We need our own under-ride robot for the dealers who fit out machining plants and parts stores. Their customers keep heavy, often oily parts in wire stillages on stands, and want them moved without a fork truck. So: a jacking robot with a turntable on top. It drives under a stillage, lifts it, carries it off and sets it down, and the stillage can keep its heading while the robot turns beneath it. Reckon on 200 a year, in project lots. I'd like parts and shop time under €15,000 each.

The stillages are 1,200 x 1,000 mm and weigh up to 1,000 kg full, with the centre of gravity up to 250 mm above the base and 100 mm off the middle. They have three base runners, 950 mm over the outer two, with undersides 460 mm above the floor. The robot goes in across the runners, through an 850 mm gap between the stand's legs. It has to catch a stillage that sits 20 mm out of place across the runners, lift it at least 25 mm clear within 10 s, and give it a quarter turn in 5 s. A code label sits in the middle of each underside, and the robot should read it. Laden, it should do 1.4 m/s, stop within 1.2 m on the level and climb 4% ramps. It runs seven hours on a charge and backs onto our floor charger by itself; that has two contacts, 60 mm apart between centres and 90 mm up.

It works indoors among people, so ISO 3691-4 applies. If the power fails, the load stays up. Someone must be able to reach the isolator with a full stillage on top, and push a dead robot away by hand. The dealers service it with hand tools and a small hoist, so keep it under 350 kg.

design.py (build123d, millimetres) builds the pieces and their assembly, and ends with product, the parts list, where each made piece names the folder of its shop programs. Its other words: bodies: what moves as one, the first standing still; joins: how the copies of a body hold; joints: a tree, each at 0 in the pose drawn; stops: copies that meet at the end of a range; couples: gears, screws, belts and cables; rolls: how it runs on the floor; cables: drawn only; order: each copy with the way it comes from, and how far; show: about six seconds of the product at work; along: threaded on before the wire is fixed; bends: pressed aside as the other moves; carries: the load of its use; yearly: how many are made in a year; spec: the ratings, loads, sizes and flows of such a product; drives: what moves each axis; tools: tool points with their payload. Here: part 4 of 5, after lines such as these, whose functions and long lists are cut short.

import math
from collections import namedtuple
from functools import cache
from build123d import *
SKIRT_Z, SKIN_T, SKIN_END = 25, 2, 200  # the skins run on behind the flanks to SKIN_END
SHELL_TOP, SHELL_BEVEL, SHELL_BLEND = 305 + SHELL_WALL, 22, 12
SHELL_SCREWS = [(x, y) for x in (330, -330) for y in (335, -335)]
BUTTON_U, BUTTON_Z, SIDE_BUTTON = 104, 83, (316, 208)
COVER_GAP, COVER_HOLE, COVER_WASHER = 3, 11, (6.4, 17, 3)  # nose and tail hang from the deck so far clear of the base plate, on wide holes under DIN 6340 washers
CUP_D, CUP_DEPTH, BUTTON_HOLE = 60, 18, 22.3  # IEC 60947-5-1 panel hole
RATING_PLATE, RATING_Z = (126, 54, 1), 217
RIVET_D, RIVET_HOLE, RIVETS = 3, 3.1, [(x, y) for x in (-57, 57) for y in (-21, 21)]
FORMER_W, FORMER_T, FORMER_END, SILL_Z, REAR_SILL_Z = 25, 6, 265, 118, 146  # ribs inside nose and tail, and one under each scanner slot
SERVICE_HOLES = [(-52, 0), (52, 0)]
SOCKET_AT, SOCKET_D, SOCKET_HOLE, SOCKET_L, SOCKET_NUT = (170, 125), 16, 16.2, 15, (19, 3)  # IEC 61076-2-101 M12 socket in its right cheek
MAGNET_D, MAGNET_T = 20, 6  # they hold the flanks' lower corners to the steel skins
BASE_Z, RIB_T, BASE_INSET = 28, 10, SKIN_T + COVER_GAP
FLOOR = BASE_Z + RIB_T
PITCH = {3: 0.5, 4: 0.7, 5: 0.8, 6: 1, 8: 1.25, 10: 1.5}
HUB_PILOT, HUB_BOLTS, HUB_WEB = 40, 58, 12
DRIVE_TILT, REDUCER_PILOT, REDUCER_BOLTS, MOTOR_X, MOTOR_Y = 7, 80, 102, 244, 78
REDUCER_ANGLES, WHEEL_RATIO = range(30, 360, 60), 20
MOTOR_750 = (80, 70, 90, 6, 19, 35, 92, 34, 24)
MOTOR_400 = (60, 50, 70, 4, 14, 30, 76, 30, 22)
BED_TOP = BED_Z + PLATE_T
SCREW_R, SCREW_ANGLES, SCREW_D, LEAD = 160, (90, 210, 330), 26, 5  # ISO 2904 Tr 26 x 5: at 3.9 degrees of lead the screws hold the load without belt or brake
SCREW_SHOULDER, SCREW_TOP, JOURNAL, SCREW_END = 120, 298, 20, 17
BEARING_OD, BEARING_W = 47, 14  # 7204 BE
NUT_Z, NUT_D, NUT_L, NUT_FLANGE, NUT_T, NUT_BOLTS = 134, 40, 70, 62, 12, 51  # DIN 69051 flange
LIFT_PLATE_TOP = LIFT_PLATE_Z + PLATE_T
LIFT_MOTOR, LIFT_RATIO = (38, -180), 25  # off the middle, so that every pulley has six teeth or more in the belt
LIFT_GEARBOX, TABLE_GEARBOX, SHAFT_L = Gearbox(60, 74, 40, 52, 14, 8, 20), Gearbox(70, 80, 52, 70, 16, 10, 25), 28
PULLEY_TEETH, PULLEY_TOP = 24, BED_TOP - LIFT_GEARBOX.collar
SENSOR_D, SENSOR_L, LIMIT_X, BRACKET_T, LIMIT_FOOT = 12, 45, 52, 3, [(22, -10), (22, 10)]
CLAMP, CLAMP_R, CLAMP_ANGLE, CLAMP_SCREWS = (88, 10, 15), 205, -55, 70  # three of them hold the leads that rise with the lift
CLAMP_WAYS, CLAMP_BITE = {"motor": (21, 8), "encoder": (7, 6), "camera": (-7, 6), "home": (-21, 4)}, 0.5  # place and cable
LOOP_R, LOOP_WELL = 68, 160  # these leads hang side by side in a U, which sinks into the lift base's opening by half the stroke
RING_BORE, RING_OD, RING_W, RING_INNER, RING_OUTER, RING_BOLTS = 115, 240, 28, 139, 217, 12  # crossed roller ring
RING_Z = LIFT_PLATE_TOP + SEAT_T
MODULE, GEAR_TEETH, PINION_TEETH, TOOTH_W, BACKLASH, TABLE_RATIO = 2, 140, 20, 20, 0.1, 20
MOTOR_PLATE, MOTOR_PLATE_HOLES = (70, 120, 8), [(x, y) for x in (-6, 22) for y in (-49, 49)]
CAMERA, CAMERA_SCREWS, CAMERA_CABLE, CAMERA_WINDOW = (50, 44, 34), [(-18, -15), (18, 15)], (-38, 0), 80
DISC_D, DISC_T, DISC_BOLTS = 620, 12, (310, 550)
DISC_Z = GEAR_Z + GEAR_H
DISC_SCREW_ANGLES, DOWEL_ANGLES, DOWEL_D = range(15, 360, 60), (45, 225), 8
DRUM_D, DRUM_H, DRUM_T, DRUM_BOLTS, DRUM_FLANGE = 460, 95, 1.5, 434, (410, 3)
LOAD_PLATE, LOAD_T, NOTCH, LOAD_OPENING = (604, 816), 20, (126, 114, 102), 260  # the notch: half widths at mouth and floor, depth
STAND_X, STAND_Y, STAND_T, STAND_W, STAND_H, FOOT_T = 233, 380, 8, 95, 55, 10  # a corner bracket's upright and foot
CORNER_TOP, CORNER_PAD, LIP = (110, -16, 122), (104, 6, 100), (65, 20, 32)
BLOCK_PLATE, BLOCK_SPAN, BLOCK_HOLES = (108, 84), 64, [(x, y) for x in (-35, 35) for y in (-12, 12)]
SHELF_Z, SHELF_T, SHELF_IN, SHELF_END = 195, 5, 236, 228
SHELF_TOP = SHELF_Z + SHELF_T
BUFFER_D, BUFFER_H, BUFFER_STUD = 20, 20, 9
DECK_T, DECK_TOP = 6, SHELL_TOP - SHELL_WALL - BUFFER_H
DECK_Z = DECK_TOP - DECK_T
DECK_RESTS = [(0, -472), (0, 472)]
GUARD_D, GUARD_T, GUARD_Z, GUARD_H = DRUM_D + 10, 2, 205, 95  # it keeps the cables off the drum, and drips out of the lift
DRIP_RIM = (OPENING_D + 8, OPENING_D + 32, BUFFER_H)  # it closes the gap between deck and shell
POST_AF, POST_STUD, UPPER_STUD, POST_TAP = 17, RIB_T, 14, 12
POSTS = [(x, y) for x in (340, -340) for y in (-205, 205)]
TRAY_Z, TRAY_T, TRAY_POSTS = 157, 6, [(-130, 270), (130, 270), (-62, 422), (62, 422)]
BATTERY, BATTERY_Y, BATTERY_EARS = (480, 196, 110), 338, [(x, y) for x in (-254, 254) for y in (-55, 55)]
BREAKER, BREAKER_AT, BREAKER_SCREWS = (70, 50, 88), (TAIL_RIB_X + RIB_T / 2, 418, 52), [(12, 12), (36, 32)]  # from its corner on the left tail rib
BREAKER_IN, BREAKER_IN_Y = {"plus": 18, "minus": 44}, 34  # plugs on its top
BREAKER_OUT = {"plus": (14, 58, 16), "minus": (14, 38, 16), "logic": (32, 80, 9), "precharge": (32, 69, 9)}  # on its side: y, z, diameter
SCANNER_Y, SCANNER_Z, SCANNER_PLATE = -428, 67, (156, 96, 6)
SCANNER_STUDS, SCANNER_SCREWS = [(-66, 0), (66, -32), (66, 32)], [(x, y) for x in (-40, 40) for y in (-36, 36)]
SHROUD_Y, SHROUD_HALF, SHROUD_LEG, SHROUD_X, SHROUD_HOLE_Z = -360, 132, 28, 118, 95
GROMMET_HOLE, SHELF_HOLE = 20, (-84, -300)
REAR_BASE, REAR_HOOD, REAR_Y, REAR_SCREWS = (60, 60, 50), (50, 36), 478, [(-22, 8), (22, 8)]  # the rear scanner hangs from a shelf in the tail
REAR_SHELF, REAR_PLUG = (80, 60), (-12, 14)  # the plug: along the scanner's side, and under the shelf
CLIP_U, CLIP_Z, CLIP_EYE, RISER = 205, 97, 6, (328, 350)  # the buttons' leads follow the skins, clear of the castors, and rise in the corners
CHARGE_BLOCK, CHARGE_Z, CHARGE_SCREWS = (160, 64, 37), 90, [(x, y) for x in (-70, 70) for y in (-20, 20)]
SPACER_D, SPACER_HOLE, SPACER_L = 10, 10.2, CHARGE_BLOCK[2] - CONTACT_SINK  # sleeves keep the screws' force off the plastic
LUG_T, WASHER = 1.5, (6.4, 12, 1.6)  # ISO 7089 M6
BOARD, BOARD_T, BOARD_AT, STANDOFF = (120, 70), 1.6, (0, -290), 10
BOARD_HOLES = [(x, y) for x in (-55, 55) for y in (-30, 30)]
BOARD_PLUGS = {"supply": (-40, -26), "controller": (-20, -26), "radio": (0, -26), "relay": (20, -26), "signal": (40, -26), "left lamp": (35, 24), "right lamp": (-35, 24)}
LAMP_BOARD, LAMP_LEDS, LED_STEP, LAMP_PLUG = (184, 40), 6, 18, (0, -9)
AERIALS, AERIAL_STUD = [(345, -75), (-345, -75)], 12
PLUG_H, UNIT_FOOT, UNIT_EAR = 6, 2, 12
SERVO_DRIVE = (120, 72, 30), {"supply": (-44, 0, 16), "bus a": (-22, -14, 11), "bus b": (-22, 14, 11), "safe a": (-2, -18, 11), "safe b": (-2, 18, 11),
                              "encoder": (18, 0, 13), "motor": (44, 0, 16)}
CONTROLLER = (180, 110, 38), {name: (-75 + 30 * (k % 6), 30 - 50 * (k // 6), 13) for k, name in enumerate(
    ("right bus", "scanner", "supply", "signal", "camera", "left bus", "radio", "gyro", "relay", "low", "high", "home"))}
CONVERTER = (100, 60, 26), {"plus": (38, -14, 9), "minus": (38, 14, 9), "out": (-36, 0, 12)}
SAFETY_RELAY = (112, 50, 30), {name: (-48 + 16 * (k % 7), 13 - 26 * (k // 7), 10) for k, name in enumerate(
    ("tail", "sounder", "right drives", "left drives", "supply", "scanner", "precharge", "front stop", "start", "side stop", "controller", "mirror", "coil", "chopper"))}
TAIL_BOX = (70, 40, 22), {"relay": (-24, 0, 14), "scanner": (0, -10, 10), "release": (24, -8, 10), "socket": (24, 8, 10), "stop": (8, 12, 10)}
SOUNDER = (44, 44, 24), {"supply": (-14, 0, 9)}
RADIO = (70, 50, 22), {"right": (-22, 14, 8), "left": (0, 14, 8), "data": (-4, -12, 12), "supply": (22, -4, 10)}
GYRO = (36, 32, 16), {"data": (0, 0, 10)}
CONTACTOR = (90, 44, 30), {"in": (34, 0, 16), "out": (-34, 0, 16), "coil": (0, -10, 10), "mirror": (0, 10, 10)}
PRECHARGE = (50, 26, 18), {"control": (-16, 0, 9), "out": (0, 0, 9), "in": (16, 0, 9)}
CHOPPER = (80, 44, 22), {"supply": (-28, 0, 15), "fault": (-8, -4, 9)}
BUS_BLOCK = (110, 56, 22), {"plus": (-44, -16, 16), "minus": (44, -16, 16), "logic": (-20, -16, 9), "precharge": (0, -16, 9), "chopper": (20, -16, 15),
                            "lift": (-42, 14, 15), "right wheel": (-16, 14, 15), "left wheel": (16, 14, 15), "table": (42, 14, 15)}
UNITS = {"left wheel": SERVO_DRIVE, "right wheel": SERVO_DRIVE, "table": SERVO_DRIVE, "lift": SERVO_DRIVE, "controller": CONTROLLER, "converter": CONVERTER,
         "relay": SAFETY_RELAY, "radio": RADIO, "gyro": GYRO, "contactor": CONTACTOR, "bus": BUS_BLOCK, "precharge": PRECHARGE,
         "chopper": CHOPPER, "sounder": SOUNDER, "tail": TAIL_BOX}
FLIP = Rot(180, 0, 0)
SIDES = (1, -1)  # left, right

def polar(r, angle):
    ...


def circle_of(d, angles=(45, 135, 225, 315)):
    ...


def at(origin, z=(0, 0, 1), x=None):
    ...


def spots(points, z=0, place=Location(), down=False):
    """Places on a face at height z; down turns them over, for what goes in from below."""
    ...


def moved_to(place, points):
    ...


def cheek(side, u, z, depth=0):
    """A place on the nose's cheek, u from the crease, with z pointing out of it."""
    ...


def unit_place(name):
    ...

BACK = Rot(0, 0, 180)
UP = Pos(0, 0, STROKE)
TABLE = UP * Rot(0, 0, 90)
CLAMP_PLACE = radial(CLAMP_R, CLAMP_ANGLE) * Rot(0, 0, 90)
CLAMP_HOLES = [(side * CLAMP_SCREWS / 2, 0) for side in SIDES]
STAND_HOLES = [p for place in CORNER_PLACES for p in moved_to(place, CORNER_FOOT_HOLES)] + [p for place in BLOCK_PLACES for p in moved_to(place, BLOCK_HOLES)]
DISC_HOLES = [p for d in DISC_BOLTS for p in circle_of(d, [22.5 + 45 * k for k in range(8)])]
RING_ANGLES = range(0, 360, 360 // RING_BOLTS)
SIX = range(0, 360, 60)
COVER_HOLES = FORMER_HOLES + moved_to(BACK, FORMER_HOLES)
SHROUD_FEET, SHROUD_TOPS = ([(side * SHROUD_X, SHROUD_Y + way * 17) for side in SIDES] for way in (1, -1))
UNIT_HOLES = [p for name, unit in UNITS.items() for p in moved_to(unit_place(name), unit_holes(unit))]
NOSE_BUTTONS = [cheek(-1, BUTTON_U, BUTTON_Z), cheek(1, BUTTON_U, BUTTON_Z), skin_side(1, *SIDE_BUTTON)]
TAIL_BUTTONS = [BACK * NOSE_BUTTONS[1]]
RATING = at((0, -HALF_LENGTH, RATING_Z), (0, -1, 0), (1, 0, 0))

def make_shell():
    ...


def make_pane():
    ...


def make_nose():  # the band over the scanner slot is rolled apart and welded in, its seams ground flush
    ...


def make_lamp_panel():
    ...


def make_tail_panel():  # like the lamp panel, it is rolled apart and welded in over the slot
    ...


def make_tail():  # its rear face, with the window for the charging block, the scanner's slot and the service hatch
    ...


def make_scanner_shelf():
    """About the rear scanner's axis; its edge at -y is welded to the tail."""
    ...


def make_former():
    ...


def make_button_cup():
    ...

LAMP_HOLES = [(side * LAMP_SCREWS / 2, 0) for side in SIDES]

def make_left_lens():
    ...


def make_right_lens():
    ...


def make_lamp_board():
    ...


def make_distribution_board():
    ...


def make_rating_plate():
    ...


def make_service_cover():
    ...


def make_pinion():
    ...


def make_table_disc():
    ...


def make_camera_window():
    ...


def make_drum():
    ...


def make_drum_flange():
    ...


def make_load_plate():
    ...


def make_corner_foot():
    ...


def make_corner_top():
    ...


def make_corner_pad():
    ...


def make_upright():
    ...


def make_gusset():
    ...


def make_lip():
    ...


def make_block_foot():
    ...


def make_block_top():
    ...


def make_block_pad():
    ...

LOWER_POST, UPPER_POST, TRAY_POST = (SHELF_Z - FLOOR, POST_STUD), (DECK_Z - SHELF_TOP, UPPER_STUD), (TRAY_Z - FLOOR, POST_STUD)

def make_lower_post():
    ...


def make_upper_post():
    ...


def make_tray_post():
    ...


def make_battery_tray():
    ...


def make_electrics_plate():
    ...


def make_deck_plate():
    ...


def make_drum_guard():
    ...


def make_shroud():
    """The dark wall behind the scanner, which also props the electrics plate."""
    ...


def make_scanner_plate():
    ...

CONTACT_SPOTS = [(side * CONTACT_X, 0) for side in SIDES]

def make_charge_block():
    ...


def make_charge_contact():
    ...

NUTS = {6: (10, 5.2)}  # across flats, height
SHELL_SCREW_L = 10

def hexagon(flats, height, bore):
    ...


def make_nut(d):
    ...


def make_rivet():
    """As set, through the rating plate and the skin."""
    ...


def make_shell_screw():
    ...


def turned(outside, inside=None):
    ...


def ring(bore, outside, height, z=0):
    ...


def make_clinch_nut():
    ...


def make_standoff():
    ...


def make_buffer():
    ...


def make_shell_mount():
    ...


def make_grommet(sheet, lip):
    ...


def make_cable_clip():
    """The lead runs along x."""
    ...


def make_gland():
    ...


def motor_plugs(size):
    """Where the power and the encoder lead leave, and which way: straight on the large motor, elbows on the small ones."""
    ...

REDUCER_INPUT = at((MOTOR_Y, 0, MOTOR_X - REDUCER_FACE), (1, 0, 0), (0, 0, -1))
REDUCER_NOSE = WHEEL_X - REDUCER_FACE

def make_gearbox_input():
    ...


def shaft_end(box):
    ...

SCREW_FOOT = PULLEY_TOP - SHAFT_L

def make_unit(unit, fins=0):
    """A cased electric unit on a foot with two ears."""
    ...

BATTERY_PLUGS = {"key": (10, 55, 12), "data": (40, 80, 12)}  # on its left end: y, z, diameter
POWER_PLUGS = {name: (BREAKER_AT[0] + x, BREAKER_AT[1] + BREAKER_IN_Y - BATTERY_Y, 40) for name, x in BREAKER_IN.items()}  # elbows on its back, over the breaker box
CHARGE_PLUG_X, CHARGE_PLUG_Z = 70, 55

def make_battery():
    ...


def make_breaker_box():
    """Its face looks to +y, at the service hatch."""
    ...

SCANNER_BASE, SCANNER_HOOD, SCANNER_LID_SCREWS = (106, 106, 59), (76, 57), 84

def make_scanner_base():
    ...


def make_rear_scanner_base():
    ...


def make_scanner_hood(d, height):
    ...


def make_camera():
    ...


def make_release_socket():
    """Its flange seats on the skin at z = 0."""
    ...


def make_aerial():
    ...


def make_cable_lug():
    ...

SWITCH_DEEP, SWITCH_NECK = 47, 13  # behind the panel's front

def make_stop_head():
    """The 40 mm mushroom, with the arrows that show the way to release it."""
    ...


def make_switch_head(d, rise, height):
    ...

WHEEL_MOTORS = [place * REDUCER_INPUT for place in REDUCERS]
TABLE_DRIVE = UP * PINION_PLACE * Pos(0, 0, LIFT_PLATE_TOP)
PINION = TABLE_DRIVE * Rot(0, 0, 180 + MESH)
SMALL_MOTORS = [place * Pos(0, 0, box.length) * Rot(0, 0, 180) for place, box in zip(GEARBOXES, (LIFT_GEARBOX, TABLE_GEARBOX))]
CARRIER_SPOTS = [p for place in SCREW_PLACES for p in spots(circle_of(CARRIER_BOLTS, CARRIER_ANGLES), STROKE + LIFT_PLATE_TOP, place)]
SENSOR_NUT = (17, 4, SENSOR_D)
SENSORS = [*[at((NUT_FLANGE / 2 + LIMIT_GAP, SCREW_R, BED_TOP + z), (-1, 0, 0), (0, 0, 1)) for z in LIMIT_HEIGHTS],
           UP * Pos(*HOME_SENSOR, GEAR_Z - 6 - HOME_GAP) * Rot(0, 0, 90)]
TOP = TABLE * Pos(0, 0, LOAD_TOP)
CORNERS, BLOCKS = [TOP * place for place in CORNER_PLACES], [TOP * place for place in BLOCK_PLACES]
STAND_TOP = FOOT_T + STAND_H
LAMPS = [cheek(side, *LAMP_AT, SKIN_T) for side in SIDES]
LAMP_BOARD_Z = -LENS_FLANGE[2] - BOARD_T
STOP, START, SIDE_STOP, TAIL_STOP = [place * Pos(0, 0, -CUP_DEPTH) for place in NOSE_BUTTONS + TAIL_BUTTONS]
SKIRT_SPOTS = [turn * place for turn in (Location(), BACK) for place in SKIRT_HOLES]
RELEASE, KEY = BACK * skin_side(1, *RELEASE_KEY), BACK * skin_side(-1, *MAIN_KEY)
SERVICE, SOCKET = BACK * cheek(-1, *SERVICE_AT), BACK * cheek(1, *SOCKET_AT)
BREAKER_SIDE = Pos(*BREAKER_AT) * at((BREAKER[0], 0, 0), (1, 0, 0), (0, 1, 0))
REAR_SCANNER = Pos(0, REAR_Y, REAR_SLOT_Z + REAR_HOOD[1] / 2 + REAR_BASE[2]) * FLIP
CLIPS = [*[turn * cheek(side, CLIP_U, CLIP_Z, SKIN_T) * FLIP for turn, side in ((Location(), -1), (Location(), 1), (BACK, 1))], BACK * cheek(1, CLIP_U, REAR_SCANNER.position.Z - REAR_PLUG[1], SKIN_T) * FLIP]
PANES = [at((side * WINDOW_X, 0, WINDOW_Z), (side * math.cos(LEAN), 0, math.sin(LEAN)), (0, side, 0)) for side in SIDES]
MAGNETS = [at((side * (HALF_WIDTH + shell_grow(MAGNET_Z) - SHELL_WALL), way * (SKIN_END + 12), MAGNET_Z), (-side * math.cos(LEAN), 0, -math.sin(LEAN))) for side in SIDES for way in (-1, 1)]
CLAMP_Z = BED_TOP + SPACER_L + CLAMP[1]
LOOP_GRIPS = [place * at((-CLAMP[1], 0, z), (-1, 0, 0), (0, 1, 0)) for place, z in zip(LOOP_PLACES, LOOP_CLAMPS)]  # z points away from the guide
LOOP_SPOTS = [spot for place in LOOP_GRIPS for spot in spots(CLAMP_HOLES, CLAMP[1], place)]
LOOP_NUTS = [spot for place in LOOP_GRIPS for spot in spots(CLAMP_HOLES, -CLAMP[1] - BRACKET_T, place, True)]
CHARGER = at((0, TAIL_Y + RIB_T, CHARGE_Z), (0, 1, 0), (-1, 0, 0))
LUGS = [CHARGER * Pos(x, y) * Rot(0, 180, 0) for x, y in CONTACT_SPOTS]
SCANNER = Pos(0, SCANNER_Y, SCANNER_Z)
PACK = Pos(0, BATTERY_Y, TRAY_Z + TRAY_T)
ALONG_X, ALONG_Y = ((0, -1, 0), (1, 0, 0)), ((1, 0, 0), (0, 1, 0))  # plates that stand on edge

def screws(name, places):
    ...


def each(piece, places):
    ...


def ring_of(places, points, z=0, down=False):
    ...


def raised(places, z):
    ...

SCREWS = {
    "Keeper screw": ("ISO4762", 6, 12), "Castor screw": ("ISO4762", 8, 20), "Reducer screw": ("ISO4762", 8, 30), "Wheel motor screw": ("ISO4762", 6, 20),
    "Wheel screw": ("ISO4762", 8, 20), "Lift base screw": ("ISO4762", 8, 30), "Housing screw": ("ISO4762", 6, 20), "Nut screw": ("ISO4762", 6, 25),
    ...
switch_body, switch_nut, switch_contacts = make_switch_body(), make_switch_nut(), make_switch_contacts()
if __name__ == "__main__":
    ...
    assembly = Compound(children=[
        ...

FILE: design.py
        SMALL_MOTORS[1] * make_gearbox_input(),  # Table gearbox input-1
        *screws("Table gearbox screw", spots(circle_of(TABLE_GEARBOX.bolts), MOTOR_PLATE[2], TABLE_DRIVE)),  # Table gearbox screw
        PINION * Pos(0, 0, TABLE_GEARBOX.collar) * make_pinion(),  # Pinion-1
        UP * Pos(0, 0, RING_Z + 4) * make_camera(),  # Code camera-1
        *screws("Camera screw", spots(CAMERA_SCREWS, LIFT_PLATE_TOP - 4, UP, True)),  # Camera screw
        UP * Pos(*CAMERA_CABLE, LIFT_PLATE_TOP - 4) * FLIP * make_gland(),  # Cable gland-1

        TABLE * Pos(0, 0, DISC_Z) * make_table_disc(),  # Table disc-1
        TABLE * Pos(0, 0, DISC_Z) * FLIP * make_camera_window(),  # Camera window-1
        *screws("Disc screw", spots(circle_of(RING_OUTER, DISC_SCREW_ANGLES), DISC_Z + DISC_T, TABLE)),  # Disc screw
        TABLE * Pos(0, 0, DISC_Z - DRUM_H) * make_drum(),  # Drum-1
        TABLE * Pos(0, 0, DISC_Z - DRUM_FLANGE[1]) * make_drum_flange(),  # Drum flange-1
        *screws("Drum screw", spots(circle_of(DRUM_BOLTS, SIX), DISC_Z - DRUM_FLANGE[1], TABLE, True)),  # Drum screw
        TOP * Pos(0, 0, -LOAD_T) * make_load_plate(),  # Load plate-1
        *screws("Load plate screw", spots(DISC_HOLES, DISC_Z, TABLE, True)),  # Load plate screw
        *each(make_corner_foot(), CORNERS),  # Corner foot
        *each(make_upright(), [place * Pos(0, 0, FOOT_T + STAND_H / 2) * Rot(90, 0, 0) for place in CORNERS]),  # Upright
        *each(make_gusset(), [place * at((side * (STAND_W - STAND_T) / 2, STAND_T / 2, FOOT_T), *ALONG_Y) for place in CORNERS for side in SIDES]),  # Gusset
        *each(make_corner_top(), raised(CORNERS, STAND_TOP)),  # Corner top
        *each(make_lip(), [place * Pos(-side * 20, CORNER_TOP[2] - LIP[1], STAND_TOP + STAND_T) for place, side in zip(CORNERS, SIDES * 2)]),  # Lip
        *each(make_corner_pad(), raised(CORNERS, STAND_TOP + STAND_T)),  # Corner pad
        *each(make_block_foot(), BLOCKS),  # Block foot
        *each(make_upright(), [place * Pos(0, side * BLOCK_SPAN / 2, FOOT_T + STAND_H / 2) * Rot(90, 0, 0) for place in BLOCKS for side in SIDES]),  # Upright
        *each(make_block_top(), raised(BLOCKS, STAND_TOP)),  # Block top
        *each(make_block_pad(), [place * Pos(-20, 0, STAND_TOP + STAND_T) for place in BLOCKS]),  # Block pad
        *screws("Bracket screw", spots(STAND_HOLES, -LOAD_T, TOP, True)),  # Bracket screw

        *each(make_tray_post(), spots(TRAY_POSTS, FLOOR)),  # Tray post
        Pos(0, BATTERY_Y, TRAY_Z) * make_battery_tray(),  # Battery tray-1
        *screws("Tray screw", spots(TRAY_POSTS, TRAY_Z + TRAY_T)),  # Tray screw
        PACK * make_battery(),  # Battery-1
        *screws("Battery screw", spots(BATTERY_EARS, 3, PACK)),  # Battery screw
        Pos(*BREAKER_AT) * make_breaker_box(),  # Breaker box-1
        *screws("Breaker screw", spots(BREAKER_SCREWS, 0, BREAKER_SIDE)),  # Breaker screw
        CHARGER * make_charge_block(),  # Charge block-1
        *each(ring(6.4, SPACER_D, SPACER_L), spots(CONTACT_SPOTS + CHARGE_SCREWS, 0, CHARGER) + spots(CLAMP_HOLES, BED_TOP, CLAMP_PLACE)),  # Spacer sleeve
        *each(make_charge_contact(), spots(CONTACT_SPOTS, SPACER_L, CHARGER)),  # Charge contact
        *each(make_cable_lug(), LUGS),  # Cable lug
        *each(ring(*WASHER), raised(LUGS, LUG_T) + spots(CHARGE_SCREWS, SPACER_L, CHARGER) + spots(CLAMP_HOLES, CLAMP_Z + CLAMP[1], CLAMP_PLACE) + CARRIER_SPOTS + LOOP_SPOTS),  # Washer
        *screws("Terminal screw", raised(LUGS, LUG_T + WASHER[2])),  # Terminal screw
        *screws("Charge block screw", spots(CHARGE_SCREWS, SPACER_L + WASHER[2], CHARGER)),  # Charge block screw
        *each(turned([(6, -50, 0.5), (6, 0, 0.5)]), spots(SCANNER_STUDS, 12, SCANNER)),  # Levelling stud
        *each(make_nut(6), [p for z in (FLOOR - SCANNER_Z, -SCANNER_PLATE[2] - NUTS[6][1], 0) for p in spots(SCANNER_STUDS, z, SCANNER)]),  # Levelling nut
        SCANNER * Pos(0, 0, -SCANNER_PLATE[2]) * make_scanner_plate(),  # Scanner plate-1
        SCANNER * make_scanner_base(),  # Scanner base-1
        SCANNER * Pos(0, 0, SCANNER_BASE[2]) * make_scanner_hood(*SCANNER_HOOD),  # Scanner hood-1
        *screws("Scanner screw", spots(SCANNER_SCREWS, -SCANNER_PLATE[2], SCANNER, True)),  # Scanner screw
        Pos(0, SHROUD_Y, FLOOR) * make_shroud(),  # Shroud-1
        *each(make_clinch_nut(), spots(SHROUD_TOPS, SHELF_Z - SKIN_T, down=True) + spots(SERVICE_HOLES, -SKIN_T, SERVICE, True) + LOOP_NUTS),  # Clinch nut
        *screws("Shroud screw", spots(SHROUD_FEET, FLOOR + SKIN_T) + spots(SHROUD_TOPS, SHELF_TOP)),  # Shroud screw
        at((0, SHROUD_Y - SKIN_T / 2, SHROUD_HOLE_Z), (0, 1, 0)) * make_grommet(SKIN_T, 2.5),  # Shroud grommet-1
        *each(make_lower_post(), spots(POSTS, FLOOR)),  # Lower post
        Pos(0, 0, SHELF_Z) * make_electrics_plate(),  # Electrics plate-1
        *each(make_upper_post(), spots(POSTS, SHELF_TOP)),  # Upper post
        Pos(*SHELF_HOLE, SHELF_Z) * make_grommet(SHELF_T, 1.2),  # Plate grommet-1
        *each(make_unit(SERVO_DRIVE, 10), [unit_place(name) for name in ("left wheel", "right wheel", "table", "lift")]),  # Servo drive
        unit_place("controller") * make_unit(CONTROLLER, 14),  # Vehicle controller-1
        unit_place("converter") * make_unit(CONVERTER, 8),  # Converter-1
        unit_place("relay") * make_unit(SAFETY_RELAY),  # Safety relay-1
        unit_place("radio") * make_unit(RADIO),  # Radio-1
        unit_place("gyro") * make_unit(GYRO),  # Gyro-1
        unit_place("contactor") * make_unit(CONTACTOR),  # Contactor-1
        unit_place("bus") * make_unit(BUS_BLOCK),  # Bus block-1
        unit_place("precharge") * make_unit(PRECHARGE),  # Precharge unit-1
        unit_place("chopper") * make_unit(CHOPPER, 8),  # Brake chopper-1
        unit_place("sounder") * make_unit(SOUNDER),  # Sounder-1
        unit_place("tail") * make_unit(TAIL_BOX),  # Junction box-1
        *screws("Unit screw", spots(UNIT_HOLES, SHELF_TOP + UNIT_FOOT)),  # Unit screw
        *each(make_standoff(), spots(BOARD_HOLES, SHELF_TOP, Pos(*BOARD_AT))),  # Standoff
        Pos(*BOARD_AT, SHELF_TOP + STANDOFF) * make_distribution_board(),  # Distribution board-1
        *screws("Board screw", spots(BOARD_HOLES, SHELF_TOP + STANDOFF + BOARD_T, Pos(*BOARD_AT))),  # Board screw
        *each(make_aerial(), spots(AERIALS, SHELF_TOP)),  # Aerial
        *each(make_nut(6), spots(AERIALS, SHELF_Z, down=True)),  # Aerial nut

        Pos(0, 0, DECK_Z) * make_deck_plate(),  # Deck plate-1
        Pos(0, 0, GUARD_Z) * make_drum_guard(),  # Drum guard-1
        Pos(0, 0, DECK_TOP) * ring(*DRIP_RIM),  # Drip rim-1
        *each(make_buffer(), spots(DECK_RESTS, DECK_TOP)),  # Buffer
        *screws("Deck screw", spots(POSTS, DECK_TOP)),  # Deck screw
        *each(ring(*COVER_WASHER), spots(COVER_HOLES, DECK_TOP) + SKIRT_SPOTS),  # Cover washer
        *screws("Cover screw", spots(COVER_HOLES, DECK_TOP + COVER_WASHER[2])),  # Cover screw
        Location() * make_nose(),  # Nose-1
        Location() * make_lamp_panel(),  # Lamp panel-1
        BACK * make_tail(),  # Tail-1
        BACK * make_tail_panel(),  # Tail panel-1
        *each(make_former(), [turn * Pos(0, 0, z) for turn in (Location(), BACK) for z in (FLOOR + COVER_GAP, DECK_Z - FORMER_T)] + [Pos(0, 0, SILL_Z), BACK * Pos(0, 0, REAR_SILL_Z)]),  # Former
        *each(make_shell_mount(), raised(SKIRT_SPOTS, -SKIN_T - BUFFER_H)),  # Skirt mount
        *screws("Skirt screw", raised(SKIRT_SPOTS, COVER_WASHER[2])),  # Skirt screw
        SERVICE * make_service_cover(),  # Service cover-1
        *screws("Service cover screw", spots(SERVICE_HOLES, SKIN_T, SERVICE)),  # Service cover screw
        SOCKET * make_release_socket(),  # Release socket-1
        SOCKET * Pos(0, 0, -SKIN_T) * FLIP * hexagon(*SOCKET_NUT, SOCKET_D),  # Release socket nut-1
        REAR_SCANNER * make_scanner_shelf(),  # Scanner shelf-1
        REAR_SCANNER * make_rear_scanner_base(),  # Rear scanner base-1
        REAR_SCANNER * Pos(0, 0, REAR_BASE[2]) * make_scanner_hood(*REAR_HOOD),  # Rear scanner hood-1
        *screws("Rear scanner screw", spots(REAR_SCREWS, -FORMER_T, REAR_SCANNER, True)),  # Rear scanner screw
        *each(make_cable_clip(), CLIPS),  # Cable clip
        *each(make_button_cup(), NOSE_BUTTONS + TAIL_BUTTONS),  # Button cup
        *each(switch_body, [STOP, TAIL_STOP]),  # Stop button body
        *each(make_stop_head(), [STOP, TAIL_STOP]),  # Stop button head
        *each(switch_nut, [STOP, TAIL_STOP]),  # Stop button nut
        *each(switch_contacts, [STOP, TAIL_STOP]),  # Stop button contacts
        SIDE_STOP * switch_body,  # Side stop body-1
        SIDE_STOP * make_switch_head(34, 22, 7),  # Side stop head-1
        SIDE_STOP * switch_nut,  # Side stop nut-1
        SIDE_STOP * switch_contacts,  # Side stop contacts-1
        START * switch_body,  # Start button body-1
        START * make_switch_head(26, 16, 4),  # Start button lens-1
        START * switch_nut,  # Start button nut-1
        START * switch_contacts,  # Start button contacts-1
        KEY * switch_body,  # Main switch body-1
        KEY * make_switch_head(24, 18, 6),  # Main switch button-1
        KEY * switch_nut,  # Main switch nut-1
        KEY * switch_contacts,  # Main switch contacts-1
        RELEASE * switch_body,  # Brake release body-1
        RELEASE * make_switch_head(36, 15, 3.5),  # Brake release knob-1
        RELEASE * switch_nut,  # Brake release nut-1
        RELEASE * switch_contacts,  # Brake release contacts-1
        LAMPS[0] * make_left_lens(),  # Left lens-1
        LAMPS[1] * make_right_lens(),  # Right lens-1
        *each(make_lamp_board(), raised(LAMPS, LAMP_BOARD_Z)),  # Lamp board
        *screws("Lamp screw", ring_of(LAMPS, LAMP_HOLES, LAMP_BOARD_Z, True)),  # Lamp screw
        RATING * make_rating_plate(),  # Rating plate-1
        *each(make_rivet(), spots(RIVETS, RATING_PLATE[2], RATING)),  # Rivet
        *each(make_shell_mount(), spots(SHELL_SCREWS, DECK_TOP)),  # Shell mount
        Location() * make_shell(),  # Shell-1
        *each(make_pane(), PANES),  # Window pane
        *each(turned([(MAGNET_D, 0, 0.2), (MAGNET_D, MAGNET_T, 0.2)]), MAGNETS),  # Magnet
        *each(make_shell_screw(), spots(SHELL_SCREWS, SHELL_TOP)),  # Shell screw
    ])


# ================================================================ the harness
def point(place, x=0, y=0, z=0):
    return (place * Pos(x, y, z)).position


def plug(name, socket):
    if name == "board":
        return point(Pos(*BOARD_AT), *BOARD_PLUGS[socket], SHELF_TOP + STANDOFF + BOARD_T + 7)
    size, sockets = UNITS[name]
    return point(unit_place(name), *sockets[socket][:2], size[2] + PLUG_H)


def battery_plug(name):
    return point(PACK, BATTERY[0] / 2 + PLUG_H, *BATTERY_PLUGS[name][:2])


def lane(z, *corners):
    """A level stretch at height z, through (x, y) corners or over points."""
    return [Vector(*tuple(c)[:2], z) for c in corners]


def hop(start, end, z, *corners):
    """Up out of one plug, along a lane and down into another."""
    return [start, *lane(z, start, *corners, end), end]


def cable(d, colour, corners, moving=(None, 0)):
    """A cable through corners, each rounded to 3.2 diameters; the first few corners may ride on a moving body."""
    body, riding = moving
    ways = [(b - a).normalized() for a, b in zip(corners, corners[1:])]
    stops = [(0, corners[0], ways[0])]
    for k in range(1, len(corners) - 1):
        back = 3.2 * d * math.tan(math.radians(ways[k - 1].get_angle(ways[k])) / 2)
        stops += [(k, corners[k] - ways[k - 1] * back, ways[k - 1]), (k, corners[k] + ways[k] * back, ways[k])]
    stops.append((len(corners) - 1, corners[-1], ways[-1]))
    return {"d": d, "finish": f"{colour} rubber", "through": [[body if k < riding else "frame", [round(v, 2) for v in p], [round(v, 4) for v in way]] for k, p, way in stops]}


FEED_Z, MOTOR_Z, ENCODER_Z = 274, 262, 255.5  # lanes over the electrics plate
CREST_Z = 224  # over the standing loop guide, under the lowered lift plate
MOTOR_LEADS = [(8, "orange", "motor", MOTOR_Z), (6, "green", "encoder", ENCODER_Z)]


def looped(name, colour, start, z, rise, onward):
    """A lead from a plug on the carriage: along a lane at z to the hanging clamp, round the U to the standing one, and down through the third to where it rises outside the drum."""
    x, d = CLAMP_WAYS[name]
    standing, hanging = (point(place, x) - (0, 0, CLAMP[2] / 2) for place in LOOP_GRIPS)
    crest, foot, riser = (point(CLAMP_PLACE, x, y, CLAMP_Z) for y in (93, 30, -rise))
    upper = cable(d, colour, [start, *lane(z, start, hanging), hanging], ("carriage", 4))
    lower = cable(d, colour, [standing, *lane(CREST_Z, standing, crest), foot, riser, *lane(onward[0].Z, riser), *onward])
    bottom = ["frame", [round(v, 2) for v in point(CLAMP_PLACE, x, CLAMP_R, standing.Z - LOOP_R)], [round(v, 4) for v in (*polar(1, CLAMP_ANGLE), 0)]]
    return {**upper, "through": [*upper["through"], bottom, *lower["through"]]}


def motor_cables():
    leads = []
    for k, (d, colour, socket, z) in enumerate(MOTOR_LEADS):
        for name, side, place in zip(("left", "right"), SIDES, WHEEL_MOTORS):
            start, end = point(place, *motor_plugs(MOTOR_750)[k][0]), plug(f"{name} wheel", socket)
            turn = Vector(side * 150, start.Y, start.Z)
            leads.append(cable(d, colour, [start, turn, *lane(z, turn, end), end], (f"{name} rocker", 2)))
        start, end = point(SMALL_MOTORS[0], *motor_plugs(MOTOR_400)[k][0]), plug("lift", socket)
        riser = (-185, start.Y)
        leads.append(cable(d, colour, [start, *lane(165, start, riser), *lane(z, riser, end), end]))
        start, end = point(SMALL_MOTORS[1], *motor_plugs(MOTOR_400)[k][0]), plug("table", socket)
        leads.append(looped(socket, colour, start, 294 + 9 * k, 53 - 12 * k, [*lane(z, end), end]))
    return leads


def sensor_cables():
    low, high, home = (point(place, z=-SENSOR_L - 6) for place in SENSORS)
    camera = point(UP, *CAMERA_CABLE, RING_Z + 10)
    scanner, field = (point(SCANNER, x, SCANNER_BASE[1] / 2 + 8, SHROUD_HOLE_Z - SCANNER_Z) for x in (2, -4))
    ends = {name: plug("controller", name) for name in ("low", "high", "home", "camera", "scanner")}
    (x, y), relay = SHELF_HOLE, plug("relay", "scanner")
    hole, beside = (x + 3.5, y), (x, y - 5.2)
    return [
        cable(4, "grey", [low, *lane(low.Z, (112, low.Y), (112, 226)), *lane(247, (112, 226), (250, 226), (250, -222), (108, -232)), *lane(258, (92, -330), ends["low"]), ends["low"]]),
        cable(4, "grey", [high, *lane(high.Z, (100, high.Y)), *lane(170, (100, high.Y), (100, 232)), *lane(247, (100, 232), (256, 232), (256, -228), (114, -238)), *lane(271, (98, -336), ends["high"]), ends["high"]]),
        looped("home", "grey", home, 285, 39, [*lane(258, (104, -340), ends["home"]), ends["home"]]),
        looped("camera", "blue", camera, 290, 42, [*lane(264, (82, -270), ends["camera"]), ends["camera"]]),
        cable(6, "blue", [scanner, *lane(scanner.Z, (scanner.X, hole[1]), hole), *lane(265, hole, ends["scanner"]), ends["scanner"]]),
        cable(4, "yellow", [field, *lane(field.Z, (field.X, beside[1]), beside), *lane(257, beside, relay), relay])]


def along_skin(turn, side, z):
    """From a button on a cheek, through its clip, and up the corner to the lane at z."""
    button, riser = turn * cheek(side, BUTTON_U, CLIP_Z, CUP_DEPTH + SWITCH_DEEP - 7), point(turn, side * RISER[0], -RISER[1])
    clip = [point(turn * cheek(side, CLIP_U + run, CLIP_Z, SKIN_T + CLIP_EYE)) for run in (-18, 22)]
    return [point(button, side * 10), point(button, side * 30), *clip, *lane(CLIP_Z, riser), *lane(z, riser)]


def panel_cables():
    """Stop buttons, start button, main switch, brake release, lamps and aerials."""
    ends = {name: plug("relay", name) for name in ("front stop", "start", "side stop")}
    stop, release, key = plug("tail", "stop"), plug("tail", "release"), battery_plug("key")
    side_stop, switch_top = point(SIDE_STOP, z=-SWITCH_DEEP), point(RELEASE, 0, 19, 7 - SWITCH_DEEP)
    main, socket, inlet = point(KEY, z=-SWITCH_DEEP), point(SOCKET, z=-SOCKET_L), plug("tail", "socket")
    leads = [
        cable(5, "black", [*along_skin(Location(), -1, 254), *lane(254, (-270, -317), ends["front stop"]), ends["front stop"]]),
        cable(5, "black", [*along_skin(Location(), 1, 267), *lane(267, (256, -418), (101, -459), (-115, -459), (-190, -400), ends["start"]), ends["start"]]),
        cable(5, "yellow", [side_stop, *lane(side_stop.Z, (275, side_stop.Y)), *lane(267, (275, side_stop.Y), (250, -412), (100, -452), (-110, -452), (-178, -396), ends["side stop"]), ends["side stop"]]),
        cable(5, "yellow", [*along_skin(BACK, 1, 250), *lane(250, stop), stop]),
        cable(5, "grey", [main, *lane(main.Z, (285, main.Y)), *lane(key.Z, (285, key.Y)), key]),
        cable(4, "red", [socket, point(SOCKET, z=-36), *lane(socket.Z, (-308, 396)), *lane(243, (-308, 396), inlet), inlet]),
        cable(4, "grey", [switch_top, *lane(165, switch_top, (-301, 352)), *lane(243, (-301, 352), release), release])]
    for name, side, place in zip(("left", "right"), SIDES, LAMPS):
        start, turn = (point(place, *LAMP_PLUG, LAMP_BOARD_Z - depth) for depth in (7, 32))
        end = plug("board", f"{name} lamp")
        leads.append(cable(4, "white", [start, turn, *lane(250, turn, (side * 112, -420), (side * 104, -340), (side * 62, -326), end), end]))
    for name, (x, y), side in zip(("left", "right"), AERIALS, SIDES):
        end, riser = plug("radio", name), (side * 324, -222 if side > 0 else -190)
        across = [(290, -241), (-240, -241)] if side > 0 else []
        leads.append(cable(3, "black", [*lane(SHELF_TOP + 12, (x, y - 6), (x, -120), (side * 324, -150), riser), *lane(243, riser, *across, end), end]))
    return leads


def from_breaker(name, run, riser, z):
    """Out of the breaker box, behind the rear castor, and up the tail's left corner to the lane at z."""
    start = point(BREAKER_SIDE, *BREAKER_OUT[name][:2], PLUG_H)
    return [start, start + (run, 0), *lane(start.Z, riser), *lane(z, riser)]


def supply_cables():
    data, main, bus, wheel = battery_plug("data"), plug("contactor", "in"), plug("bus", "minus"), plug("left wheel", "bus a")
    logic, precharge = plug("converter", "plus"), plug("precharge", "in")
    feeds = {"table": [(252, -150)], "left wheel": [(242, -130), (242, 20)], "lift": [(70, -254), (-180, -254), (-252, -150)],
             "right wheel": [(110, -242), (-170, -242), (-242, -130), (-242, 20)]}
    charge = [point(place, 0, 26, 5) for place in LUGS]
    sockets = [point(PACK, math.copysign(CHARGE_PLUG_X, p.X), BATTERY[1] / 2 + PLUG_H, CHARGE_PLUG_Z) for p in charge]
    return [
        *[cable(9, colour, [point(PACK, *POWER_PLUGS[name]), point(Pos(*BREAKER_AT), x, BREAKER_IN_Y, BREAKER[2] + PLUG_H)]) for (name, x), colour in zip(BREAKER_IN.items(), ("red", "black"))],
        cable(9, "red", [*from_breaker("plus", 50, (294, 402), 258), *lane(258, (312, 300), (312, -235)), *lane(268, (290, -275), main), main]),
        cable(9, "black", [*from_breaker("minus", 54, (306, 396), 258), *lane(258, (323, 300), (323, bus.Y), bus), bus]),
        cable(9, "red", hop(plug("contactor", "out"), plug("bus", "plus"), 267)),
        *[cable(8, "black", hop(plug("bus", name), plug(name, "supply"), FEED_Z, *corners)) for name, corners in feeds.items()],
        *[cable(8, colour, [p, *lane(p.Z + 12, p), *lane(end.Z - 44, (end.X, p.Y)), *lane(end.Z, (end.X, p.Y)), end]) for p, end, colour in zip(charge, sockets, ("red", "black"))],
        cable(4, "red", [*from_breaker("precharge", 28, (283, 408), 250), *lane(250, (317, 300), (317, -230)), *lane(240, (250, -300), precharge), precharge]),
        cable(4, "red", hop(plug("precharge", "out"), plug("bus", "precharge"), 252)),
        cable(8, "black", hop(plug("bus", "chopper"), plug("chopper", "supply"), 254, (290, -214), (268, -60))),
        cable(4, "red", [*from_breaker("logic", 24, (277, 410), 250), *lane(250, (312, 300), (312, -220)), *lane(246, (232, -329), (-100, -329), logic), logic]),
        cable(4, "black", hop(plug("bus", "logic"), plug("converter", "minus"), 246, (110, -323), (-112, -323))),
        cable(6, "red", hop(plug("converter", "out"), plug("board", "supply"), 255, (-120, -346))),
        cable(5, "red", hop(plug("board", "controller"), plug("controller", "supply"), 266)),
        cable(4, "red", hop(plug("board", "radio"), plug("radio", "supply"), 254, (-70, -276))),
        cable(5, "red", hop(plug("board", "relay"), plug("relay", "supply"), 273)),
        cable(5, "violet", [data, *lane(data.Z, (298, data.Y), (298, 240)), *lane(254, (298, 190), wheel), wheel])]


def safety_cables():
    """From the safety relay to the drives, the contactor and the tail."""
    scanner, box, relay = point(REAR_SCANNER, -REAR_BASE[0] / 2 - PLUG_H, *REAR_PLUG), plug("tail", "scanner"), plug("relay", "tail")
    watch, fault = plug("relay", "chopper"), plug("chopper", "fault")
    clip = [point(CLIPS[-1], run, 0, CLIP_EYE) for run in (-110, 30)]
    return [
        cable(6, "yellow", hop(plug("relay", "left drives"), plug("table", "safe a"), 274, (-134, -284), (226, -278), (286, -158))),
        cable(6, "yellow", hop(plug("table", "safe b"), plug("left wheel", "safe b"), 266, (302, -100), (256, 50))),
        cable(6, "yellow", hop(plug("relay", "right drives"), plug("lift", "safe b"), 260, (-282, -182))),
        cable(6, "yellow", hop(plug("lift", "safe a"), plug("right wheel", "safe b"), 262, (-308, -100), (-308, 100))),
        cable(4, "yellow", hop(plug("relay", "coil"), plug("contactor", "coil"), 275, (-120, -344), (120, -344))),
        cable(4, "yellow", hop(plug("relay", "mirror"), plug("contactor", "mirror"), 271, (-74, -370), (48, -426))),
        cable(4, "yellow", hop(plug("relay", "precharge"), plug("precharge", "control"), 273, (-66, -288), (34, -302))),
        cable(4, "yellow", [watch, *lane(252, watch), *lane(241, (-70, -288), (230, -290), (280, -130), fault), fault]),
        cable(4, "grey", hop(plug("relay", "sounder"), plug("sounder", "supply"), 249, (-240, -205), (-240, -60))),
        cable(7, "yellow", hop(plug("tail", "relay"), relay, 262, (-320, 235), (-320, -222))),
        cable(5, "yellow", [scanner, *lane(scanner.Z, (-80, scanner.Y), *clip, (-286, 380)), *lane(258, (-286, 350), box), box])]


def data_cables():
    return [
        cable(5, "violet", hop(plug("controller", "left bus"), plug("table", "bus a"), 268, (104, -262), (236, -216))),
        cable(5, "violet", hop(plug("table", "bus b"), plug("left wheel", "bus b"), 254)),
        cable(5, "violet", hop(plug("controller", "right bus"), plug("lift", "bus b"), 268, (-104, -270), (-236, -216))),
        cable(5, "violet", hop(plug("lift", "bus a"), plug("right wheel", "bus a"), 254)),
        cable(5, "grey", hop(plug("controller", "signal"), plug("board", "signal"), 262)),
        cable(5, "blue", hop(plug("controller", "radio"), plug("radio", "data"), 262, (-250, -400))),
        cable(4, "grey", hop(plug("controller", "gyro"), plug("gyro", "data"), 267, (-100, -392))),
        cable(4, "grey", hop(plug("controller", "relay"), plug("relay", "controller"), 260, (-60, -400), (-130, -400)))]


# ================================================================ the product
def copies(name, count, first=1):
    return [f"{name}-{k}" for k in range(first, first + count)]

def share(name, k, count=1):
    """The copies that belong to unit k (from 0), when each unit has count of them."""
    return copies(name, count, k * count + 1)


def one(*names):
    return [f"{name}-1" for name in names]


def made(name, material, finish, **more):
    return {name: {"folder": name.lower().replace(" ", "_"), "material": material, "finish": finish, **more}}


def bought(name, material, finish, grams, *threads, **more):
    return {"bought": name, "material": material, "finish": finish, "grams": grams, **({"threads": [t for group in threads for t in group]} if threads else {}), **more}


def threads(points, d, z0, z1, male=False, pitch=None, place=Location()):
    return [{"male": male, "d": d, "pitch": pitch or PITCH[d], "from": list(point(place, x, y, z0)), "to": list(point(place, x, y, z1))} for x, y in points]


def switch(name, label, head, colour):
    return {f"{name} body": bought(label, "PA6", "black plastic", 14, threads(AXIS, 22, -SWITCH_NECK, -0.5, True, 1.5)), f"{name} {head}": bought(label, "PA6", colour, 12),
            f"{name} nut": bought(label, "PA6", "grey plastic", 4, threads(AXIS, 22, -8, -2, False, 1.5)), f"{name} contacts": bought(label, "PA6", "grey plastic", 28)}


def servo_motor(name, label, grams):
    return {f"{name} {part}": bought(label, material, finish, round(grams * fraction)) for part, material, finish, fraction in
            (("stator", "aluminium", "black paint", 0.56), ("rotor", "steel", "bright steel", 0.2), ("brake and encoder", "aluminium", "dark grey paint", 0.24))}


def gearbox(name, box, ratio, rating, grams):
    label = f"planetary gearbox {box.size} mm, {ratio}:1, {rating}, keyed input"
    return {f"{name} case": bought(label, "steel", "grey steel", grams, threads(circle_of(box.bolts), 5, 0, 12), threads(circle_of(MOTOR_400[2]), 4, box.length, box.length - 13)),
            f"{name} output": bought(label, "steel", "bright steel", 140, threads(AXIS, 5, shaft_end(box), shaft_end(box) + 13)), f"{name} input": bought(label, "steel", "bright steel", 70)}


def put(names, way=None, travel=0, **more):
    return {"put": [names] if isinstance(names, str) else names, **({"from": list(way), "travel": travel} if way else {}), **more}


def group(name, way, travel, *steps):
    """Steps that are done aside, and the step that brings the result in."""
    return [{"group": name, "steps": list(steps)}, put(f"@{name}", way, travel)]


def outward(place, sign=1):
    return [round(v, 6) for v in (point(place, z=sign) - place.position)]


def hinge(name, on, place, **more):
    return {"name": name, "type": "hinge", "on": on, "moves": name, "at": list(place.position), "axis": outward(place), **more}


def about(where, axis=(0, 0, 1)):
    return at(tuple(where), axis)


AXIS, ABOVE, BELOW, AHEAD, BEHIND, ACROSS = [(0, 0)], (0, 0, 1), (0, 0, -1), (0, -1, 0), (0, 1, 0), (1, 0, 0)
HANDS = ("left", "right")
S235, ALUMINIUM, BLACK, GREY = "mild steel S235", "aluminium 6061-T6", "#1e2024 paint", "#33363b paint"
WHEEL_REDUCER = f"bevel planetary wheel reducer {WHEEL_RATIO}:1, 130 N m, 6 kN radial, sealed hub bearings, keyed input"
LEAD_SCREW = "trapezoidal lead screw and nut Tr 26 x 5, left-hand, rolled, thread 178 long, ends machined; greased bronze nut in a flanged steel jacket, with wipers, 12 kN"
ANGULAR = "angular contact ball bearing 7204 BE 2RS, 20 x 47 x 14, universally matched"
ROLLER_RING = "bolted crossed roller bearing 115 x 240 x 28, static 135 kN"
CASTOR = "low AGV swivel castor, plate 90 x 90, trail 40, twin crowned polyurethane wheels 75 x 22, 500 kg"
SCANNER_UNIT = "2D navigation and safety laser scanner, 24 V 10 W, two stop outputs, switched fields, with display ring"
REAR_UNIT = "compact safety laser scanner, 24 V 4 W, two stop outputs, switched fields"
IDLER_UNIT = "eccentric belt tension roller 70 x 34, sealed bearings, throw 9, for an M10 screw"
SOCKET_UNIT = "M12 A panel inlet with 4 male pins, 24 V 4 A, for a 16.2 hole"

PIECES = {
    **made("Base plate", S235, GREY, threads=threads(moved_to(Pos(0, SCANNER_Y), SCANNER_STUDS), 6, 0, RIB_T)),
    **{k: v for name in ("Rail", "Cross rib", "Rocker lug", "Tail rib", "Beam lug", "Tail plate", "Rocker", "Rocker boss", "Castor plate", "Beam", "Beam block")
       for k, v in made(name, S235, GREY).items()},
    **{k: v for name in ("Former", "Button cup", "Drum flange", "Corner foot", "Upright", "Gusset", "Corner top", "Lip", "Block foot", "Block top") for k, v in made(name, S235, BLACK).items()},
    **{k: v for name in ("Nose", "Lamp panel", "Tail", "Tail panel", "Service cover", "Shroud", "Bulkhead", "Drum") for k, v in made(name, "steel DC01", BLACK).items()},
    **{k: v for name in ("Keeper", "Lift base", "Lift plate", "Motor plate", "Limit bracket") for k, v in made(name, S235, "zinc steel").items()},
    **{k: v for name in ("Nut carrier", "Guide column", "Ring seat", "Battery tray", "Electrics plate", "Belt cover") for k, v in made(name, ALUMINIUM, "aluminium").items()},
    **{k: v for name in ("Table disc", "Load plate", "Deck plate", "Scanner plate") for k, v in made(name, ALUMINIUM, BLACK).items()},
    **{k: v for name, (length, stud) in (("Lower post", LOWER_POST), ("Upper post", UPPER_POST), ("Tray post", TRAY_POST)) for k, v in
       made(name, "free-cutting steel 11SMnPb30", "zinc steel", threads=threads(AXIS, 6, -stud, -2, True) + threads(AXIS, 6, length, length - POST_TAP)).items()},
    **made("Pivot pin", "alloy steel 42CrMo4", "ground steel"), **made("Wheel hub", "steel C45", "blackened steel"), **made("Bearing housing", "steel C45", "blackened steel"),
    **made("Guide shaft", "hardened shaft steel", "chrome"), **made("Ring gear", "alloy steel 42CrMo4", "blackened steel"), **made("Pinion", "alloy steel 42CrMo4", "blackened steel"),
    **made("Shell", "ABS", "#f29a12 paint"), **made("Window pane", "acrylic", "#17181b plastic"), **made("Camera window", "acrylic", "clear"),
    **made("Left lens", "PC", "#dcecf2 plastic"), **made("Right lens", "PC", "#dcecf2 plastic"), **made("Rating plate", "aluminium 5052-H32", "#4a4d54 paint"),
    **made("Corner pad", "rubber NBR", "#3c3e42 rubber"), **made("Block pad", "rubber NBR", "#3c3e42 rubber"),
    **made("Charge block", "acetal (POM)", "black plastic"), **made("Cable clamp", "acetal (POM)", "black plastic"), **made("Charge contact", "copper", "copper"),
    **made("Lamp board", "FR4", "white"), **made("Distribution board", "FR4", "green"),
    **made("Rear rail", S235, GREY), **made("Rocker stop", S235, GREY), **made("Skirt lug", S235, GREY), **made("Scanner shelf", S235, BLACK),
    **made("Lug tie", S235, GREY), **made("Buffer seat", S235, GREY), **made("Loop guide", S235, "zinc steel"), **made("Drum guard", "aluminium 5052-H32", BLACK),
    **{name: {"bought": f"{standard} M{d}x{length}", "finish": "blackened steel"} for name, (standard, d, length) in SCREWS.items()},
    "Levelling stud": {"bought": "ROD M6x50"}, "Levelling nut": {"bought": "ISO4032 M6"}, "Aerial nut": {"bought": "ISO4032 M6"},
    "Rivet": {"bought": f"RIVET {RIVET_D}x{RATING_PLATE[2] + SKIN_T}", "finish": "aluminium"}, "Clinch nut": {"bought": "CLINCH M6"}, "Dowel": {"bought": "ISO2338 8x24"},
    "Washer": {"bought": "ISO7089 M6"}, "Magnet": {"bought": f"MAGNET {MAGNET_D}x{MAGNET_T}"}, "Cable gland": {"bought": "GLAND M12", "finish": "black plastic"},
    "Shell screw": bought("flanged button head screw ISO 7380-2 M6 x 10", "steel", "blackened steel", 4, threads(AXIS, 6, -SHELL_SCREW_L, 0, True)),
    "Spacer sleeve": bought("round spacer M6 x 25, bore 6.4, outside 10, brass", "brass", "brass", 10),
    "Pulley washer": bought("large washer ISO 7093 M8 x 24", "steel", "zinc steel", 6), "Stop washer": bought("hardened washer DIN 6340 10.5 x 28 x 4", "hardened steel", "blackened steel", 16),
    "Shaft washer": bought("penny washer M5 x 20", "steel", "zinc steel", 3), "Key": bought("parallel key DIN6885 A 5 x 5 x 20, steel C45", "steel C45", "bright steel", 4),
    "Pinion key": bought("parallel key DIN6885 A 5 x 5 x 25, steel C45", "steel C45", "bright steel", 5),
    "Drip rim": bought("self-adhesive EPDM sponge strip 12 x 20, 2,060 long", "foam", "black rubber", 75), "Cable clip": bought("self-adhesive cable clip 19 x 19, for 5 mm", "PA6", "black plastic", 1),
    "Circlip": bought("bore circlip DIN 472 47 x 1.75, groove 49.5 x 1.85", "spring steel", "blackened spring steel", 6, flexible=True),
    "Lock nut": bought("slotted bearing lock nut KM4, M20 x 1, self-locking", "steel", "blackened steel", 19, threads(AXIS, JOURNAL, -6, 0, False, 1)),
    "Standoff": bought("hexagon standoff M3 x 10, male and female", "brass", "brass", 2, threads(AXIS, 3, -6, 0, True), threads(AXIS, 3, STANDOFF, STANDOFF - 7)),
    "Buffer": bought("rubber buffer 20 x 20, stud M6", "rubber", "black rubber", 16, threads(AXIS, 6, -BUFFER_STUD, 0, True)),
    **dict.fromkeys(("Shell mount", "Skirt mount"), bought("rubber buffer mount 20 x 20 M6, stud and tapped hole", "rubber", "black rubber", 20,
                                                           threads(AXIS, 6, -BUFFER_STUD, 0, True), threads(AXIS, 6, BUFFER_H, BUFFER_H - 8))),
    "Beam buffer": bought("urethane rubber buffer 50 x 20, 95 Shore A, 8 kN a mm, stud M8", "rubber", "#b98a3a rubber", 80, threads(AXIS, 8, -BUFFER_STUD, 0, True)),
    "Cover washer": bought("hardened washer DIN 6340 6.4 x 17 x 3", "hardened steel", "blackened steel", 5),
    "Release socket": bought(SOCKET_UNIT, "brass", "nickel", 21, threads(AXIS, SOCKET_D, -SOCKET_L, 0, True, 1.5)),
    "Release socket nut": bought(SOCKET_UNIT, "brass", "nickel", 3, threads(AXIS, SOCKET_D, 0, SOCKET_NUT[1], False, 1.5)),
    "Shroud grommet": bought("rubber grommet 20 x 15 x 2", "rubber", "black rubber", 2),
    "Plate grommet": bought("rubber grommet 20 x 15 x 5", "rubber", "black rubber", 2),
    "Pivot bush": bought("flanged composite bush 25 x 28 x 21.5, flange 35", "mild steel strip with sintered bronze and PTFE lining", "tin-plated steel", 24),
    "Tyre": bought("cast polyurethane tyre 200 x 60 on a 170 hub, 93 Shore A, 600 kg", "polyurethane", "#6f7684 plastic", 630),
    "Castor top": bought(CASTOR, "steel", "zinc steel", 780), "Castor fork": bought(CASTOR, "steel", "zinc steel", 620), "Castor wheel": bought(CASTOR, "polyurethane", "#9c2b26 plastic", 380),
    "Reducer case": bought(WHEEL_REDUCER, "aluminium", "#8d9299 paint", 2900, threads(circle_of(REDUCER_BOLTS, REDUCER_ANGLES), 8, 0, -12), threads(circle_of(MOTOR_750[2]), 6, 0, -13, place=REDUCER_INPUT)),
    "Reducer output": bought(WHEEL_REDUCER, "steel", "bright steel", 1500, threads(circle_of(HUB_BOLTS, SIX), 8, REDUCER_NOSE, REDUCER_NOSE - 9.9)),
    "Reducer input": bought(WHEEL_REDUCER, "steel", "bright steel", 200),
    **servo_motor("Wheel motor", "servo motor 48 V 750 W 3000 rpm 2.39 N m, 80 mm, with spring brake and encoder", 3300),
    **servo_motor("Small motor", "servo motor 48 V 400 W 3000 rpm 1.27 N m, 60 mm, with spring brake and encoder", 1700),
    **gearbox("Lift gearbox", LIFT_GEARBOX, LIFT_RATIO, "40 N m, 1.5 kN radial", 900),
    **gearbox("Table gearbox", TABLE_GEARBOX, TABLE_RATIO, "77 N m, taper roller bearings, 4 kN radial", 1600),
    "Lead screw": bought(LEAD_SCREW, "steel C45", "bright steel", 800, threads(AXIS, SCREW_D, SCREW_SHOULDER, SCREW_TOP, True, LEAD),
                         threads(AXIS, JOURNAL, PULLEY_TOP, SCREW_SHOULDER - 2 * BEARING_W + 1, True, 1), threads(AXIS, 8, SCREW_FOOT, SCREW_FOOT + 18)),
    "Lead nut": bought(LEAD_SCREW, "bronze in a steel jacket", "grey steel", 500, threads(AXIS, SCREW_D, 1, NUT_L - 1, False, LEAD)),
    "Screw bearing inner ring": bought(ANGULAR, "bearing steel", "ground steel", 45), "Screw bearing outer ring": bought(ANGULAR, "bearing steel", "ground steel", 65),
    "Ball bush": bought("linear ball bush 25 x 40 x 59, flanged, 980 N", "bearing steel", "ground steel", 340),
    "Screw pulley": bought("timing pulley HTD 8M, 24 teeth, 30 mm belt, bore 17, keyway", "steel", "blackened steel", 620),
    "Motor pulley": bought("timing pulley HTD 8M, 24 teeth, 30 mm belt, bore 14, keyway", "steel", "blackened steel", 640),
    "Belt": bought("timing belt round-tooth 8 mm, high-torque grade, 1,600 N working, 30 wide, endless, 1120 long, 140 teeth", "rubber", "black rubber", 160, flexible=True),
    "Idler hub": bought(IDLER_UNIT, "steel", "zinc steel", 380), "Idler roller": bought(IDLER_UNIT, "steel", "bright steel", 520),
    "Roller ring inner": bought(ROLLER_RING, "bearing steel", "ground steel", 2829, threads(circle_of(RING_INNER, RING_ANGLES), 8, 0, RING_W)),
    "Roller ring outer": bought(ROLLER_RING, "bearing steel", "ground steel", 3971),
    "Inductive switch": bought("inductive proximity sensor M12, 4 mm, 24 V PNP", "brass", "nickel", 25, threads(AXIS, SENSOR_D, -SENSOR_L, 0, True, 1)),
    "Switch nut": bought("thin lock nut M12 x 1", "brass", "nickel", 4, threads(AXIS, SENSOR_D, 0, SENSOR_NUT[1], False, 1)),
    "Code camera": bought("code reading camera 24 V 4 W, Ethernet", "aluminium", "black paint", 160, threads(CAMERA_SCREWS, 4, 0, 11)),
    "Scanner base": bought(SCANNER_UNIT, "aluminium", "#2b2d31 paint", 600, threads(SCANNER_SCREWS, 5, 0, 10)), "Scanner hood": bought(SCANNER_UNIT, "PC", "#f0201c plastic", 200),
    "Rear scanner base": bought(REAR_UNIT, "aluminium", "#2b2d31 paint", 200, threads(REAR_SCREWS, 4, 0, 8)), "Rear scanner hood": bought(REAR_UNIT, "PC", "#17181b plastic", 50),
    "Battery": bought("lithium iron phosphate battery pack 48 V 40 Ah, with protection, thermistors, charge relay and CAN", "steel", "#2e4a78 paint", 22000),
    "Servo drive": bought("servo drive 48 V, 20 A, 60 A peak, CANopen, two-channel safe torque off, safe speed signal, brake output, 24 V logic and brake inputs", "aluminium", "#30343a paint", 380),
    "Vehicle controller": bought("vehicle controller 24 V 25 W, CAN, Ethernet, 24 V inputs and outputs", "aluminium", "#a9adb3 paint", 1000),
    "Converter": bought("DC converter 48 V to 24 V, 150 W", "aluminium", "aluminium", 320),
    "Safety relay": bought("configurable safety relay 24 V, PL e, two-channel inputs, speed monitor, delayed outputs, contactor feedback", "PA6", "#f2c500 plastic", 260),
